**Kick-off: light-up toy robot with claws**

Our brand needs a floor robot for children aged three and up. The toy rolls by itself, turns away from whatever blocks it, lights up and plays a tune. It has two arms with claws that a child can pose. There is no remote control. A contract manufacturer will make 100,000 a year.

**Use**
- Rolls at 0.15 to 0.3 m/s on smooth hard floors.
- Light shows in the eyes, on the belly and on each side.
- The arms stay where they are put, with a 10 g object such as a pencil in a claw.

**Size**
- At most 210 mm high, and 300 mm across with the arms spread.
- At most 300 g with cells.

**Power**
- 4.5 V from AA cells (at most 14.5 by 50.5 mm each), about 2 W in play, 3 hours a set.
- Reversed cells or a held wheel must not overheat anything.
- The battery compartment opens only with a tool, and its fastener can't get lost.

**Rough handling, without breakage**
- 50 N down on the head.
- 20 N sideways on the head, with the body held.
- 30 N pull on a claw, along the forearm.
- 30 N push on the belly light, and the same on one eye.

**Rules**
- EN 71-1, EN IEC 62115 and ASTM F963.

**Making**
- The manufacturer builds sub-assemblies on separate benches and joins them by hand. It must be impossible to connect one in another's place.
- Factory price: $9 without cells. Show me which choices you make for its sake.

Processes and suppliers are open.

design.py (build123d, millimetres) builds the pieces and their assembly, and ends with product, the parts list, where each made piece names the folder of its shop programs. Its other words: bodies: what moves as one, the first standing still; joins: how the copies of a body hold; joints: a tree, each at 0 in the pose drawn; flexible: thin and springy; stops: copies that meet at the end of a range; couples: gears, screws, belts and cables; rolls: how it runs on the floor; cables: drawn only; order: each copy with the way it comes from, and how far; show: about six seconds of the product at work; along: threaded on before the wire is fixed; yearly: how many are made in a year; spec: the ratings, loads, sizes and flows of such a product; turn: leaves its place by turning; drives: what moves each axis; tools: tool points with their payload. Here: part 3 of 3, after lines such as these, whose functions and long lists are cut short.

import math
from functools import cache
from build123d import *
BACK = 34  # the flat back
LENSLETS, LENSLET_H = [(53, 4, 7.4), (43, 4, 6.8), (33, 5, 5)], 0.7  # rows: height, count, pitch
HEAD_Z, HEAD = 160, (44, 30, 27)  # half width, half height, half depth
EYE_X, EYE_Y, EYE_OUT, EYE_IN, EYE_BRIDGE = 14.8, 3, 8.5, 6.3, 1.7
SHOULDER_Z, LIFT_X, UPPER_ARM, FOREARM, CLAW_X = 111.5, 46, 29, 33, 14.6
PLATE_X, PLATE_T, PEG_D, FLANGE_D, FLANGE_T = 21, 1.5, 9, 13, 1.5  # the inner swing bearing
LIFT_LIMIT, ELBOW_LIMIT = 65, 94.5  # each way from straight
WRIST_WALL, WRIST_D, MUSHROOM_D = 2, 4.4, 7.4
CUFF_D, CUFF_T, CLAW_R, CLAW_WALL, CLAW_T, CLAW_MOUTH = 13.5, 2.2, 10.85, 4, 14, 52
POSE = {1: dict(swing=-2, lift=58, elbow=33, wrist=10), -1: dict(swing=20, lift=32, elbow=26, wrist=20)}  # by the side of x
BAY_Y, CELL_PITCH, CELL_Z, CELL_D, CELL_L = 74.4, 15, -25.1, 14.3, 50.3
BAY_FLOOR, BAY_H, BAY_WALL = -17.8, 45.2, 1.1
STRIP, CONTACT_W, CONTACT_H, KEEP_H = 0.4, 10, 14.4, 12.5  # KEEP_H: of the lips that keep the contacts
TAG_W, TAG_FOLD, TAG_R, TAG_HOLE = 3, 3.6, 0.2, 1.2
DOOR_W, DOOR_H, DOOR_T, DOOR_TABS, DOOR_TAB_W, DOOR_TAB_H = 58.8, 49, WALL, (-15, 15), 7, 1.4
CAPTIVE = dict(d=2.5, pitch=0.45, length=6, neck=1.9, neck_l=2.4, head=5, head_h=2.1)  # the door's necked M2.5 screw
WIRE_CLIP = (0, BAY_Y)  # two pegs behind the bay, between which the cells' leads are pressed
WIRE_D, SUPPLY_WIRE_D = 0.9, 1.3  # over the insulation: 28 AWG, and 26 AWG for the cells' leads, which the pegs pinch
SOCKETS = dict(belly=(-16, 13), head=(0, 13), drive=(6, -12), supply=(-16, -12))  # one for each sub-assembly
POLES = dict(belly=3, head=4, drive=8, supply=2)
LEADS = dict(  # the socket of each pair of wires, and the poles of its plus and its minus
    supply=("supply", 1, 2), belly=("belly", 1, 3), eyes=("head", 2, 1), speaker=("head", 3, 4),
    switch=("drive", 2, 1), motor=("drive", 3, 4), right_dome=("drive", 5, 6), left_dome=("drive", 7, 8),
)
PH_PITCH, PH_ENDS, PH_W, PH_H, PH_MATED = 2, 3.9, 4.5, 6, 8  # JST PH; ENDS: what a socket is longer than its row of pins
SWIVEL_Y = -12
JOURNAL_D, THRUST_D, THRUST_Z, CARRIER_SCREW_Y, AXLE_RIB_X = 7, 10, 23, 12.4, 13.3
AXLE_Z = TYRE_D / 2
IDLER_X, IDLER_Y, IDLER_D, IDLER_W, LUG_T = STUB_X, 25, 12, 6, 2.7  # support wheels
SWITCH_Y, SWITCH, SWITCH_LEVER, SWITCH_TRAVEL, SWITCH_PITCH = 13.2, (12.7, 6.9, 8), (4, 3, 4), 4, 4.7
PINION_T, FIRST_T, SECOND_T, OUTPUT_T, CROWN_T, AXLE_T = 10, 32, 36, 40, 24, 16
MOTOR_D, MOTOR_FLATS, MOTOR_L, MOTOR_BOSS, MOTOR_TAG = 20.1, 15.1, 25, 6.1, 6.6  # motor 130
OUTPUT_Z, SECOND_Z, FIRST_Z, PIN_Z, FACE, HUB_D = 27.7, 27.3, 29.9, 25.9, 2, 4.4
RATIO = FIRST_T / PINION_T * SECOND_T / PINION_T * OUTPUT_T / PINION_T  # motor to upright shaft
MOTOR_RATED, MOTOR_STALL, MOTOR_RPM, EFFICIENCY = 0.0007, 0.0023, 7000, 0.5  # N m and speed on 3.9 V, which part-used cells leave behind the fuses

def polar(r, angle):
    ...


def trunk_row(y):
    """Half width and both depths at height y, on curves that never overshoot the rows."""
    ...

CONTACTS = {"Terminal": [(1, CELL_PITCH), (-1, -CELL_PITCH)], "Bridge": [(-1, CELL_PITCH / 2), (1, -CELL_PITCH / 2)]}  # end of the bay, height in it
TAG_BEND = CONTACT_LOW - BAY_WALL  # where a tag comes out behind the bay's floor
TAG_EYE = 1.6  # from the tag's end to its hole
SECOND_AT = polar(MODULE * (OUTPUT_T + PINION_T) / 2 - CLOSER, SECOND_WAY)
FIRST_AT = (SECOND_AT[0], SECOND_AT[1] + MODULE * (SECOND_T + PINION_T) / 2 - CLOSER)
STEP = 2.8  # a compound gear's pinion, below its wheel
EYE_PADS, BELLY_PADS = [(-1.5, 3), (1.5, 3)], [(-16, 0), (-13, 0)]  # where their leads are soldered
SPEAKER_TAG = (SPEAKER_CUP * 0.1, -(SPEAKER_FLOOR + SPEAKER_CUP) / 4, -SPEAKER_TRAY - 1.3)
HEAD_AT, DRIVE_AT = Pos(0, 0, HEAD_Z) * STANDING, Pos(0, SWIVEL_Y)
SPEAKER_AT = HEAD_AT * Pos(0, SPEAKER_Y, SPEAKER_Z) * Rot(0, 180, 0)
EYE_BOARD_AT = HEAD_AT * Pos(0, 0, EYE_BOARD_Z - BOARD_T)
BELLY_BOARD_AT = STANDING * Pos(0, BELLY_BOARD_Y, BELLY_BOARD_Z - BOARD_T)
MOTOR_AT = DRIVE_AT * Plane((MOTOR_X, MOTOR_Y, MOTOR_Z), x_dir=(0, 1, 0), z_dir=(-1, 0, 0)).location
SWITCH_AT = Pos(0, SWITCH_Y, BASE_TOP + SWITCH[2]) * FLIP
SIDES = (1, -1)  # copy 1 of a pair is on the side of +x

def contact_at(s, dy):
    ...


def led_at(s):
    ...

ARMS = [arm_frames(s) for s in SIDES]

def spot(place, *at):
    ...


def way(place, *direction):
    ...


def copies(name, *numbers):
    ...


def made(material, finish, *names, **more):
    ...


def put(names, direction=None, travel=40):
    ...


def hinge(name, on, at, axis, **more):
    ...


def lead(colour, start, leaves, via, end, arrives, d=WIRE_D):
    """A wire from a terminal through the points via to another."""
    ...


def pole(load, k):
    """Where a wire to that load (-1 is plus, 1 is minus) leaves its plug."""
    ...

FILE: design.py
def pair(load, colour, via, ends, arrives):
    """Two wires side by side from a plug to a load."""
    _, plus, minus = LEADS[load]
    apart = math.copysign(PH_PITCH / 2, minus - plus)
    return [lead(shade, pole(load, k), REAR, [(x + k * apart, y, z) for x, y, z in via], end, arrives) for k, shade, end in zip((-1, 1), (colour, "black"), ends)]


def supply_loop(k):
    """A lead of the cells runs through the wire clip, then in a wide loop before the bay."""
    x, z, y = *WIRE_CLIP, -BAY_FLOOR - BAY_WALL - 1.5 - k * 0.7
    loop = [(-12, 12, z + 1), (-21, 9, z + 9), (-12, 7, z + 18), (12, 6, z + 18), (23, 5, z + 8), (14, 4, z - 1), (-4, 3, z - 3), (k * PH_PITCH / 2 - 14, -1, z - 6)]
    return [(x, y, z), (x - 4, y, z), *[(u, v - k * 0.7, w) for u, v, w in loop]]


FRONT, REAR, ABOVE, BELOW = (0, -1, 0), (0, 1, 0), (0, 0, 1), (0, 0, -1)
NAMES = {1: "left", -1: "right"}  # the robot's own left is on the side of +x
TAGS = [spot(contact_at(*at), 0, TAG_BEND - TAG_R - STRIP, TAG_EYE - TAG_R - TAG_FOLD) for at in CONTACTS["Terminal"]]
SWITCH_PINS = [spot(SWITCH_AT, x, -0.2, -2.4) for x in (-SWITCH_PITCH, 0)]

arm_bodies, arm_joints, arm_stops, arm_groups = {}, [], [], []
for k, (s, (shoulder, upper, fore, hand)) in enumerate(zip(SIDES, ARMS), 1):
    side, pose, screws = NAMES[s], POSE[s], copies("Forearm screw", 2 * k - 1, 2 * k)
    lifts, bends = [pose["lift"] - LIFT_LIMIT, pose["lift"] + LIFT_LIMIT], [-ELBOW_LIMIT - pose["elbow"], ELBOW_LIMIT - pose["elbow"]]
    rings = copies("Elbow ring", 2 * k - 1, 2 * k)
    arm_bodies |= {
        f"{side} swing": [f"{name}-{k}" for name in ("Shoulder front", "Shoulder rear", "Shoulder screw", "Friction ring", "Lift ring")],
        f"{side} lift": [f"Upper arm-{k}", *rings],
        f"{side} elbow": [f"Forearm front-{k}", f"Forearm rear-{k}", *screws],
        f"{side} wrist": [f"Claw-{k}", f"Wrist ring-{k}"],
    }
    arm_joints += [
        hinge(f"{side} swing", "frame", spot(shoulder, PLATE_X + PLATE_T / 2, 0, 0), (-1, 0, 0), holds_by=[f"Friction ring-{k}", "Body front-1"]),
        hinge(f"{side} lift", f"{side} swing", spot(upper, 0, 0, 0), way(upper, 0, 0, s), range=lifts, holds_by=[f"Lift ring-{k}", f"Upper arm-{k}"]),
        hinge(f"{side} elbow", f"{side} lift", spot(fore, 0, 0, 0), way(fore, 0, -1, 0), range=bends, holds_by=[rings[0], f"Forearm front-{k}"]),
        hinge(f"{side} wrist", f"{side} elbow", spot(hand, -WRIST_WALL / 2, 0, 0), way(hand, 1, 0, 0), holds_by=[f"Wrist ring-{k}", f"Forearm front-{k}"]),
    ]
    arm_stops += [{"joint": f"{side} lift", "at": at, "between": [f"Upper arm-{k}", f"Shoulder front-{k}"]} for at in lifts]
    arm_stops += [{"joint": f"{side} elbow", "at": at, "between": [f"Forearm {half}-{k}", f"Upper arm-{k}"]} for at, half in zip(bends, ("rear", "front"))]
    behind, before = way(fore, 0, 0, -1), way(shoulder, 0, 0, 1)
    arm_groups += [
        {"group": f"{side} upper arm", "steps": [put(f"Upper arm-{k}"), *[put(name, way(fore, 0, t, 0), 10) for name, t in zip(rings, SIDES)]]},
        {"group": f"{side} claw", "steps": [put(f"Claw-{k}"), put(f"Wrist ring-{k}", way(hand, -1, 0, 0), 10)]},
        {"group": f"{side} arm", "steps": [
            put(f"Forearm front-{k}"), put(f"@{side} upper arm", behind), put(f"@{side} claw", behind), put(f"Forearm rear-{k}", behind), put(screws, behind),
            put(f"Shoulder front-{k}", before), *[put(f"{name}-{k}", [-v for v in before]) for name in ("Lift ring", "Shoulder rear", "Shoulder screw")],
            put(f"Friction ring-{k}", (-s, 0, 0), 10),
        ]},
    ]

MOTOR, SWITCH_NAME, SPEAKER = "small brushed DC motor 130, 6 V, 12500 rpm, knurled shaft", "slide switch SPDT, 12.7 x 6.9, 4 mm travel, lever 4, 0.5 A 50 V", "small loudspeaker 28 x 5, 8 ohm, 0.5 W"

product = {
    "name": "Light-up bump-and-go toy robot with claws",
    "yearly": 100000,
    "pieces": {
        **made("ABS", "white plastic", "Body front", "Body rear", "Battery door", "Head front", "Head rear", "Upper arm", "Forearm front", "Forearm rear", "Base", "Carrier", "Carrier lid"),
        **made("ABS", "#484d50 plastic", "Shoulder front", "Shoulder rear"),
        **made("ABS", "black plastic", "Claw", "Gearbox tray", "Gearbox lid"),
        **made("ABS", "black plastic", "Visor", set=True),
        **made("ABS", "#e8285a plastic", "Eye lens", "Belly lens"),
        **made("ABS", "#ee78b8 plastic", "Side dome"),
        **made("acetal (POM)", "#f0ecdc plastic", "Motor pinion", "First gear", "Second gear", "Output gear", "Crown gear", "Axle pinion"),
        **made("PP", "white plastic", "Drive wheel", "Support wheel"),
        **made("TPE", "#dcdcdc rubber", "Tyre"),
        **made("cold-heading steel C10C", "nickel", "Upright shaft", "Axle", "Wheel pin"),
        **made("steel DC01", "nickel", "Terminal", "Bridge", set=True),
        **made("stainless steel 304", "stainless steel", "Contact spring"),
        **made("FR4", "green", "Main board", "Eye board", "Belly board"),
        "Body screw": {"bought": "TAPPING 2.6x8"},
        "Door screw": {"bought": "captive pan-head screw M2.5 x 6, cross recess, neck 1.9 x 2.4", "material": "steel", "finish": "zinc steel", "grams": 0.45, "threads": [{"male": True, "d": CAPTIVE["d"], "pitch": CAPTIVE["pitch"], "from": [0, 0, -CAPTIVE["neck_l"]], "to": [0, 0, -CAPTIVE["length"]]}]},
        "Door insert": {"bought": "INSERT M2.5x4"},
        **{f"{name} screw": {"bought": "TAPPING 2.3x8"} for name in ("Board", "Head", "Shoulder", "Forearm", "Base", "Gearbox", "Carrier")},
        "Gear pin": {"bought": "ISO2338 2x12"},
        "Friction ring": {"bought": "ORING 9x1.5", "material": "rubber NBR"},
        "Lift ring": {"bought": "ORING 5x1.5", "material": "rubber NBR"},
        **{f"{name} ring": {"bought": "ORING 4.5x1", "material": "rubber NBR"} for name in ("Elbow", "Wrist")},
        "Keeper ring": {"bought": "DIN6799 1.9"},
        "Cell": {"bought": "CELL AA", "grams": 23},
        "Dome LED": {"bought": "3 mm colour-cycling LED lamp, 3 V 20 mA", "material": "epoxy", "finish": "clear", "grams": 0.15},
        "Motor": {"bought": MOTOR, "material": "steel", "finish": "zinc steel", "grams": 16.6},
        "Motor shaft": {"bought": MOTOR, "material": "steel", "finish": "steel", "grams": 0.27},
        "Switch": {"bought": SWITCH_NAME, "material": "zinc steel", "finish": "zinc steel", "grams": 1.54},
        "Switch lever": {"bought": SWITCH_NAME, "material": "pom", "finish": "black plastic", "grams": 0.3},
        "Speaker": {"bought": SPEAKER, "material": "zinc steel", "finish": "zinc steel", "grams": 5.2},
        "Speaker cone": {"bought": SPEAKER, "material": "polyester film", "finish": "black", "grams": 0.24, "flexible": True},
        **{f"{name.title()} socket": {"bought": f"JST PH board connector B{n}B-PH-K, {n} poles, 2 A", "material": "PA6", "finish": "white plastic", "grams": round(0.075 * n, 2)} for name, n in POLES.items()},
        **{f"{name.title()} plug": {"bought": f"JST PH connector housing PHR-{n} with crimp contacts, 2 A", "material": "PA6", "finish": "white plastic", "grams": round(0.06 * n, 2)} for name, n in POLES.items()},
    },
    "bodies": {
        "frame": ["Body front-1"],
        "carrier": ["Carrier-1", "Carrier lid-1", *copies("Carrier screw", 1, 2)],
        "axle": ["Axle-1", "Axle pinion-1", *copies("Drive wheel", 1, 2), *copies("Tyre", 1, 2)],
        "swivel": ["Upright shaft-1", "Crown gear-1", "Output gear-1"],
        "second gear": ["Second gear-1"],
        "first gear": ["First gear-1"],
        "rotor": ["Motor shaft-1", "Motor pinion-1"],
        "left support": ["Support wheel-1", "Wheel pin-1"],
        "right support": ["Support wheel-2", "Wheel pin-2"],
        "switch": ["Switch lever-1"],
        **arm_bodies,
    },
    "joins": [
        ["Motor pinion-1", "Motor shaft-1", "press"],
        *[[name, "Upright shaft-1", "press"] for name in ("Crown gear-1", "Output gear-1")],
        *[[name, "Axle-1", "press"] for name in ("Axle pinion-1", *copies("Drive wheel", 1, 2))],
        *[[f"Tyre-{k}", f"Drive wheel-{k}", "press"] for k in (1, 2)],
        *[[f"Wheel pin-{k}", f"Support wheel-{k}", "press"] for k in (1, 2)],
        *[[name, "Base-1", "glue"] for name in copies("Dome LED", 1, 2)],
        ["Speaker-1", "Head rear-1", "glue"],
        ["Door insert-1", "Body rear-1", "press"],  # set hot
        ["Visor-1", "Eye lens-1", "stake"],
        *[[name, "Body rear-1", "stake"] for name in copies("Terminal", 1, 2) + copies("Bridge", 1, 2)],  # the tag is folded over, not upset
        *[[f"Contact spring-{k}", plate, "crimp"] for k, plate in enumerate(("Bridge-1", "Bridge-2", "Terminal-2"), 1)],  # the collar is flared over the end coil
        *[[f"{name.title()} socket-1", "Main board-1", "solder"] for name in SOCKETS],
        *[[f"{name.title()} plug-1", f"{name.title()} socket-1", "press"] for name in SOCKETS],  # held by contacts and a friction latch, and pulled by hand
    ],
    "joints": [
        hinge("swivel", "frame", (0, SWIVEL_Y, OUTPUT_Z), ABOVE),  # about 150 rpm, in greased moulded holes
        hinge("carrier", "swivel", (0, SWIVEL_Y, THRUST_Z), ABOVE),  # it turns about the shaft, but its journal runs in the tray
        hinge("axle", "carrier", (0, SWIVEL_Y, AXLE_Z), (1, 0, 0)),
        hinge("second gear", "frame", spot(DRIVE_AT, *SECOND_AT, SECOND_Z + STEP), ABOVE),
        hinge("first gear", "frame", spot(DRIVE_AT, *FIRST_AT, FIRST_Z + STEP), ABOVE),
        hinge("rotor", "frame", spot(MOTOR_AT, 0, 0, 0), (1, 0, 0)),
        *[hinge(f"{NAMES[s]} support", "frame", (s * IDLER_X, IDLER_Y, IDLER_D / 2), (1, 0, 0)) for s in SIDES],
        {"name": "switch", "type": "slide", "on": "frame", "moves": "switch", "at": spot(SWITCH_AT, 0, 0, SWITCH[2]), "axis": [1, 0, 0], "range": [0, SWITCH_TRAVEL]},
        *arm_joints,
    ],
    "stops": arm_stops,
    # The motor turns the upright shaft (swivel), which feeds a differential. With the wheels held, the shaft takes the carrier round with it.
    # With a clear path the floor holds the carrier straight, so that it turns back on the shaft (carrier), and the crown rolls the axle.
    "couples": [
        {"follows": "axle", "drive": "carrier", "ratio": CROWN_T / AXLE_T, "between": ["Axle pinion-1", "Crown gear-1"]},
        {"follows": "second gear", "drive": "swivel", "ratio": -OUTPUT_T / PINION_T, "between": ["Second gear-1", "Output gear-1"]},
        {"follows": "first gear", "drive": "second gear", "ratio": -SECOND_T / PINION_T, "between": ["First gear-1", "Second gear-1"]},
        {"follows": "rotor", "drive": "first gear", "ratio": FIRST_T / PINION_T, "between": ["Motor pinion-1", "First gear-1"]},
    ],
    "drives": [{"joint": "swivel", "by": ["Motor-1", "Motor shaft-1"], "rated": round(MOTOR_RATED * RATIO * EFFICIENCY, 3), "peak": round(MOTOR_STALL * RATIO * EFFICIENCY, 3), "speed": round(6 * MOTOR_RPM / RATIO), "brake": False}],
    "rolls": {"along": list(FRONT), "wheels": [["axle", "Tyre-1"], ["axle", "Tyre-2"], ["left support", "Support wheel-1"], ["right support", "Support wheel-2"]], "driven_by": "axle"},
    "tools": [{"on": f"Claw-{k}", "at": spot(arm[3], CLAW_X, 0, 0), "payload_kg": 0.01} for k, arm in enumerate(ARMS, 1)],

    # One rail: three AA cells, 4.5 V, 0.45 A running and 0.7 A until a stalled motor trips its fuse.
    # Both terminals > supply plug > MOSFET against reversed cells > drive plug > slide switch (the only stop: it cuts everything) > 0.5 A resettable fuse.
    # Motor: from the rail through a resettable fuse of its own (holds 0.2 A, trips by 0.4 A), with 100 nF and a diode across it, by the drive plug; 0.1 to 0.2 A.
    # Stalled it takes 0.47 A, and 0.4 A at 1.3 V a cell; on weaker cells that is under 1.1 W, in a vented cradle.
    # Eye board: four LEDs, 55 mA, from a transistor of the sound and flash chip, by the head plug. Belly board: two LEDs, 20 mA, from one of its outputs, by the belly plug.
    # Dome LEDs: they cycle by themselves, so each hangs on the steady rail behind 68 ohm, by the drive plug; 16 mA, and 9 mA at 1.25 V a cell. Speaker: from a transistor, by the head plug.
    # There are no brakes, encoders or sensors, and no wire crosses a joint. Each sub-assembly has one plug, with a pole count of its own; the cells' leads are long enough for the back to lie beside the open toy.
    "cables": [
        *[lead(colour, tag, FRONT, [*run, *supply_loop(k)], pole("supply", k), FRONT, SUPPLY_WIRE_D) for colour, k, tag, run in (
            ("red", -1, TAGS[0], [(27, 10, 88), (16, 12, 77), (7, 15.6, BAY_Y)]),
            ("black", 1, TAGS[1], [(-27, 10, 58), (-8, 12, 58), (10, 13, 60), (13, 14, 69), (6, 14.2, BAY_Y)]),
        )],
        lead("red", pole("switch", 1), REAR, [(-2.5, -2, 65), (-10, 9, 53), (-13, 18, 44), (-13, 24, 35), (-9, 23, 24)], SWITCH_PINS[0], FRONT),
        lead("orange", pole("switch", -1), REAR, [(-0.5, -2, 65), (-7.5, 9, 53), (-9.5, 17, 44), (-9, 24, 35), (-3, 23, 24)], SWITCH_PINS[1], FRONT),
        lead("black", pole("motor", 1), REAR, [(7, 0, 66), (27, 8, 55), (35.5, 12.5, 43)], spot(MOTOR_AT, MOTOR_TAG, 0, -MOTOR_L - 3), (-1, 0, 0)),
        lead("red", pole("motor", -1), REAR, [(6, 1, 63), (27, 1.5, 53), (35.5, 0, 43)], spot(MOTOR_AT, -MOTOR_TAG, 0, -MOTOR_L - 3), (-1, 0, 0)),
        *pair("eyes", "yellow", [(-2.5, -4, 98), (-3, -2, 126), (-1, -1, 152)], [spot(EYE_BOARD_AT, *at, 0) for at in EYE_PADS], FRONT),
        *pair("speaker", "blue", [(2.5, -3, 98), (3, 2, 126), (1, 8, 143)], [spot(SPEAKER_AT, k * SPEAKER_TAG[0], *SPEAKER_TAG[1:]) for k in (1, -1)], REAR),
        *pair("belly", "yellow", [(-17, -4, 86), (-21, -4, 68), (-15, -11, 52)], [spot(BELLY_BOARD_AT, *at, 0) for at in BELLY_PADS], FRONT),
        *[wire for s, run in ((1, [(17, -4, 62)]), (-1, [(6, -4, 61), (-6, -6, 56), (-19, -8, 55)]))
          for wire in pair(f"{NAMES[s]}_dome", "green", [*run, (s * 26, -9, 49), (s * 28, -9, 39)], [spot(led_at(s), k * 1.27, 0.25, -3.5) for k in (-1, 1)], BELOW)],
    ],
    "order": [
        *[{"group": f"wheel {k}", "steps": [put(f"Drive wheel-{k}"), put(f"Tyre-{k}", (-s, 0, 0), 10)]} for k, s in enumerate(SIDES, 1)],
        {"group": "wheel set", "steps": [put("Axle-1"), put("Axle pinion-1", (1, 0, 0)), put("@wheel 1", (1, 0, 0)), put("@wheel 2", (-1, 0, 0))]},
        {"group": "upright shaft", "steps": [put("Upright shaft-1"), put("Crown gear-1", BELOW)]},
        {"group": "carrier", "steps": [put("Carrier-1"), put("@upright shaft", BELOW)]},
        {"group": "motor", "steps": [put(["Motor-1", "Motor shaft-1"]), put("Motor pinion-1", (-1, 0, 0))]},
        {"group": "drive", "steps": [
            put("Base-1"), put(["Switch-1", "Switch lever-1"], ABOVE), put("Gearbox tray-1", ABOVE), put("@carrier", BELOW),
            put("Output gear-1", ABOVE),  # the shaft's lower end stands on an anvil in the open carrier
            put(copies("Gear pin", 1, 2), ABOVE), put("Second gear-1", ABOVE), put("First gear-1", ABOVE), put("@motor", ABOVE), put("Gearbox lid-1", ABOVE), put(copies("Gearbox screw", 1, 2, 3), ABOVE),
            put("@wheel set", BELOW), put("Carrier lid-1", BELOW), put(copies("Carrier screw", 1, 2), BELOW),
            put(copies("Support wheel", 1, 2), BELOW), put("Wheel pin-1", (1, 0, 0)), put("Wheel pin-2", (-1, 0, 0)), put(copies("Dome LED", 1, 2), ABOVE),
        ]},
        {"group": "face", "steps": [put("Eye lens-1"), put("Visor-1", FRONT)]},
        {"group": "back of the head", "steps": [put("Head rear-1"), put(["Speaker-1", "Speaker cone-1"], FRONT)]},
        {"group": "head", "steps": [put("Head front-1"), put("@face", REAR), put("Eye board-1", REAR), put("Board screw-5", REAR), put("@back of the head", REAR), put(copies("Head screw", 1, 2, 3), REAR, 50)]},
        *arm_groups,
        {"group": "main board", "steps": [put("Main board-1"), put([f"{name.title()} socket-1" for name in SOCKETS], REAR)]},
        {"group": "upper bridge", "steps": [put("Bridge-1"), put("Contact spring-1", (1, 0, 0))]},
        {"group": "lower bridge", "steps": [put("Bridge-2"), put("Contact spring-2", (-1, 0, 0))]},
        {"group": "minus terminal", "steps": [put("Terminal-2"), put("Contact spring-3", (1, 0, 0))]},
        {"group": "back", "steps": [put("Body rear-1"), *[put(name, REAR) for name in ("Door insert-1", "Terminal-1", "@upper bridge", "@lower bridge", "@minus terminal")]]},
        {"group": "door", "steps": [put("Battery door-1"), put("Door screw-1", REAR), put("Keeper ring-1", (-1, 0, 0), 10)]},
        put("Body front-1"), put("Belly lens-1", REAR, 60), put("Belly board-1", REAR), put("@main board", REAR), put(copies("Board screw", 1, 2, 3, 4), REAR),
        put("@drive", REAR, 60), put(copies("Base screw", 1, 2), REAR, 70), put(copies("Side dome", 1, 2), REAR, 70), put("@head", REAR, 60), put("@left arm", REAR, 70), put("@right arm", REAR, 70),
        put(["Belly plug-1", "Head plug-1", "Drive plug-1"], REAR, 60),
        put("Supply plug-1", REAR, 60),  # on the leads of the back, which lies beside the toy
        put("@back", REAR, 70), put(copies("Body screw", 1, 2, 3, 4), REAR, 70),
        put(copies("Cell", 1, 2, 3), REAR),
        {**put("@door", (0, *polar(1, 60)), 30), "turn": {"at": [0, BACK, BAY_Y - DOOR_H / 2], "axis": [-1, 0, 0], "angle": 30}},
    ],
    "show": [
        {"light": True, "seconds": 0.4},
        {"move": {"swivel": -480, "carrier": 480}, "seconds": 1.3, "steady": True},
        {"move": {"swivel": -840}, "seconds": 0.9, "steady": True},
        {"move": {"swivel": -1080, "carrier": 720}, "seconds": 0.7, "steady": True},
        # A hand sets the arms.
        {"move": {"left swing": 70, "right swing": 50, "left lift": 70, "right lift": 55, "left elbow": 50, "right elbow": 50, "left wrist": 180, "right wrist": 180}, "seconds": 1.5},
        {"move": {f"{side} {joint}": 0 for side in NAMES.values() for joint in ("swing", "lift", "elbow", "wrist")}, "seconds": 1.2},
    ],
    "spec": {
        "size": [None, None, 190], "grams": 235, "volts": 4.5, "watts": 2, "run_hours": 3,
        "loads": [  # a child leans on the head, pushes it aside, pulls at an arm, and presses on both lenses
            {"on": "Head front-1", "newtons": 50, "way": list(BELOW), "at": [0, -1, HEAD_Z + HEAD[1]]},
            {"on": "Head front-1", "newtons": 20, "way": [1, 0, 0], "at": [-HEAD[0], -1, HEAD_Z]},
            {"on": "Claw-1", "newtons": 30, "way": way(ARMS[0][3], 1, 0, 0), "at": spot(ARMS[0][3], CLAW_X - CLAW_R, 0, 0)},
            {"on": "Belly lens-1", "newtons": 30, "way": list(REAR), "at": [0, -round(trunk_row(LENSLETS[2][0])[1], 1), LENSLETS[2][0]]},
            {"on": "Visor-1", "newtons": 30, "way": list(REAR), "at": spot(HEAD_AT, EYE_X, EYE_Y, HEAD[2] - 1)},
        ],
    },
}
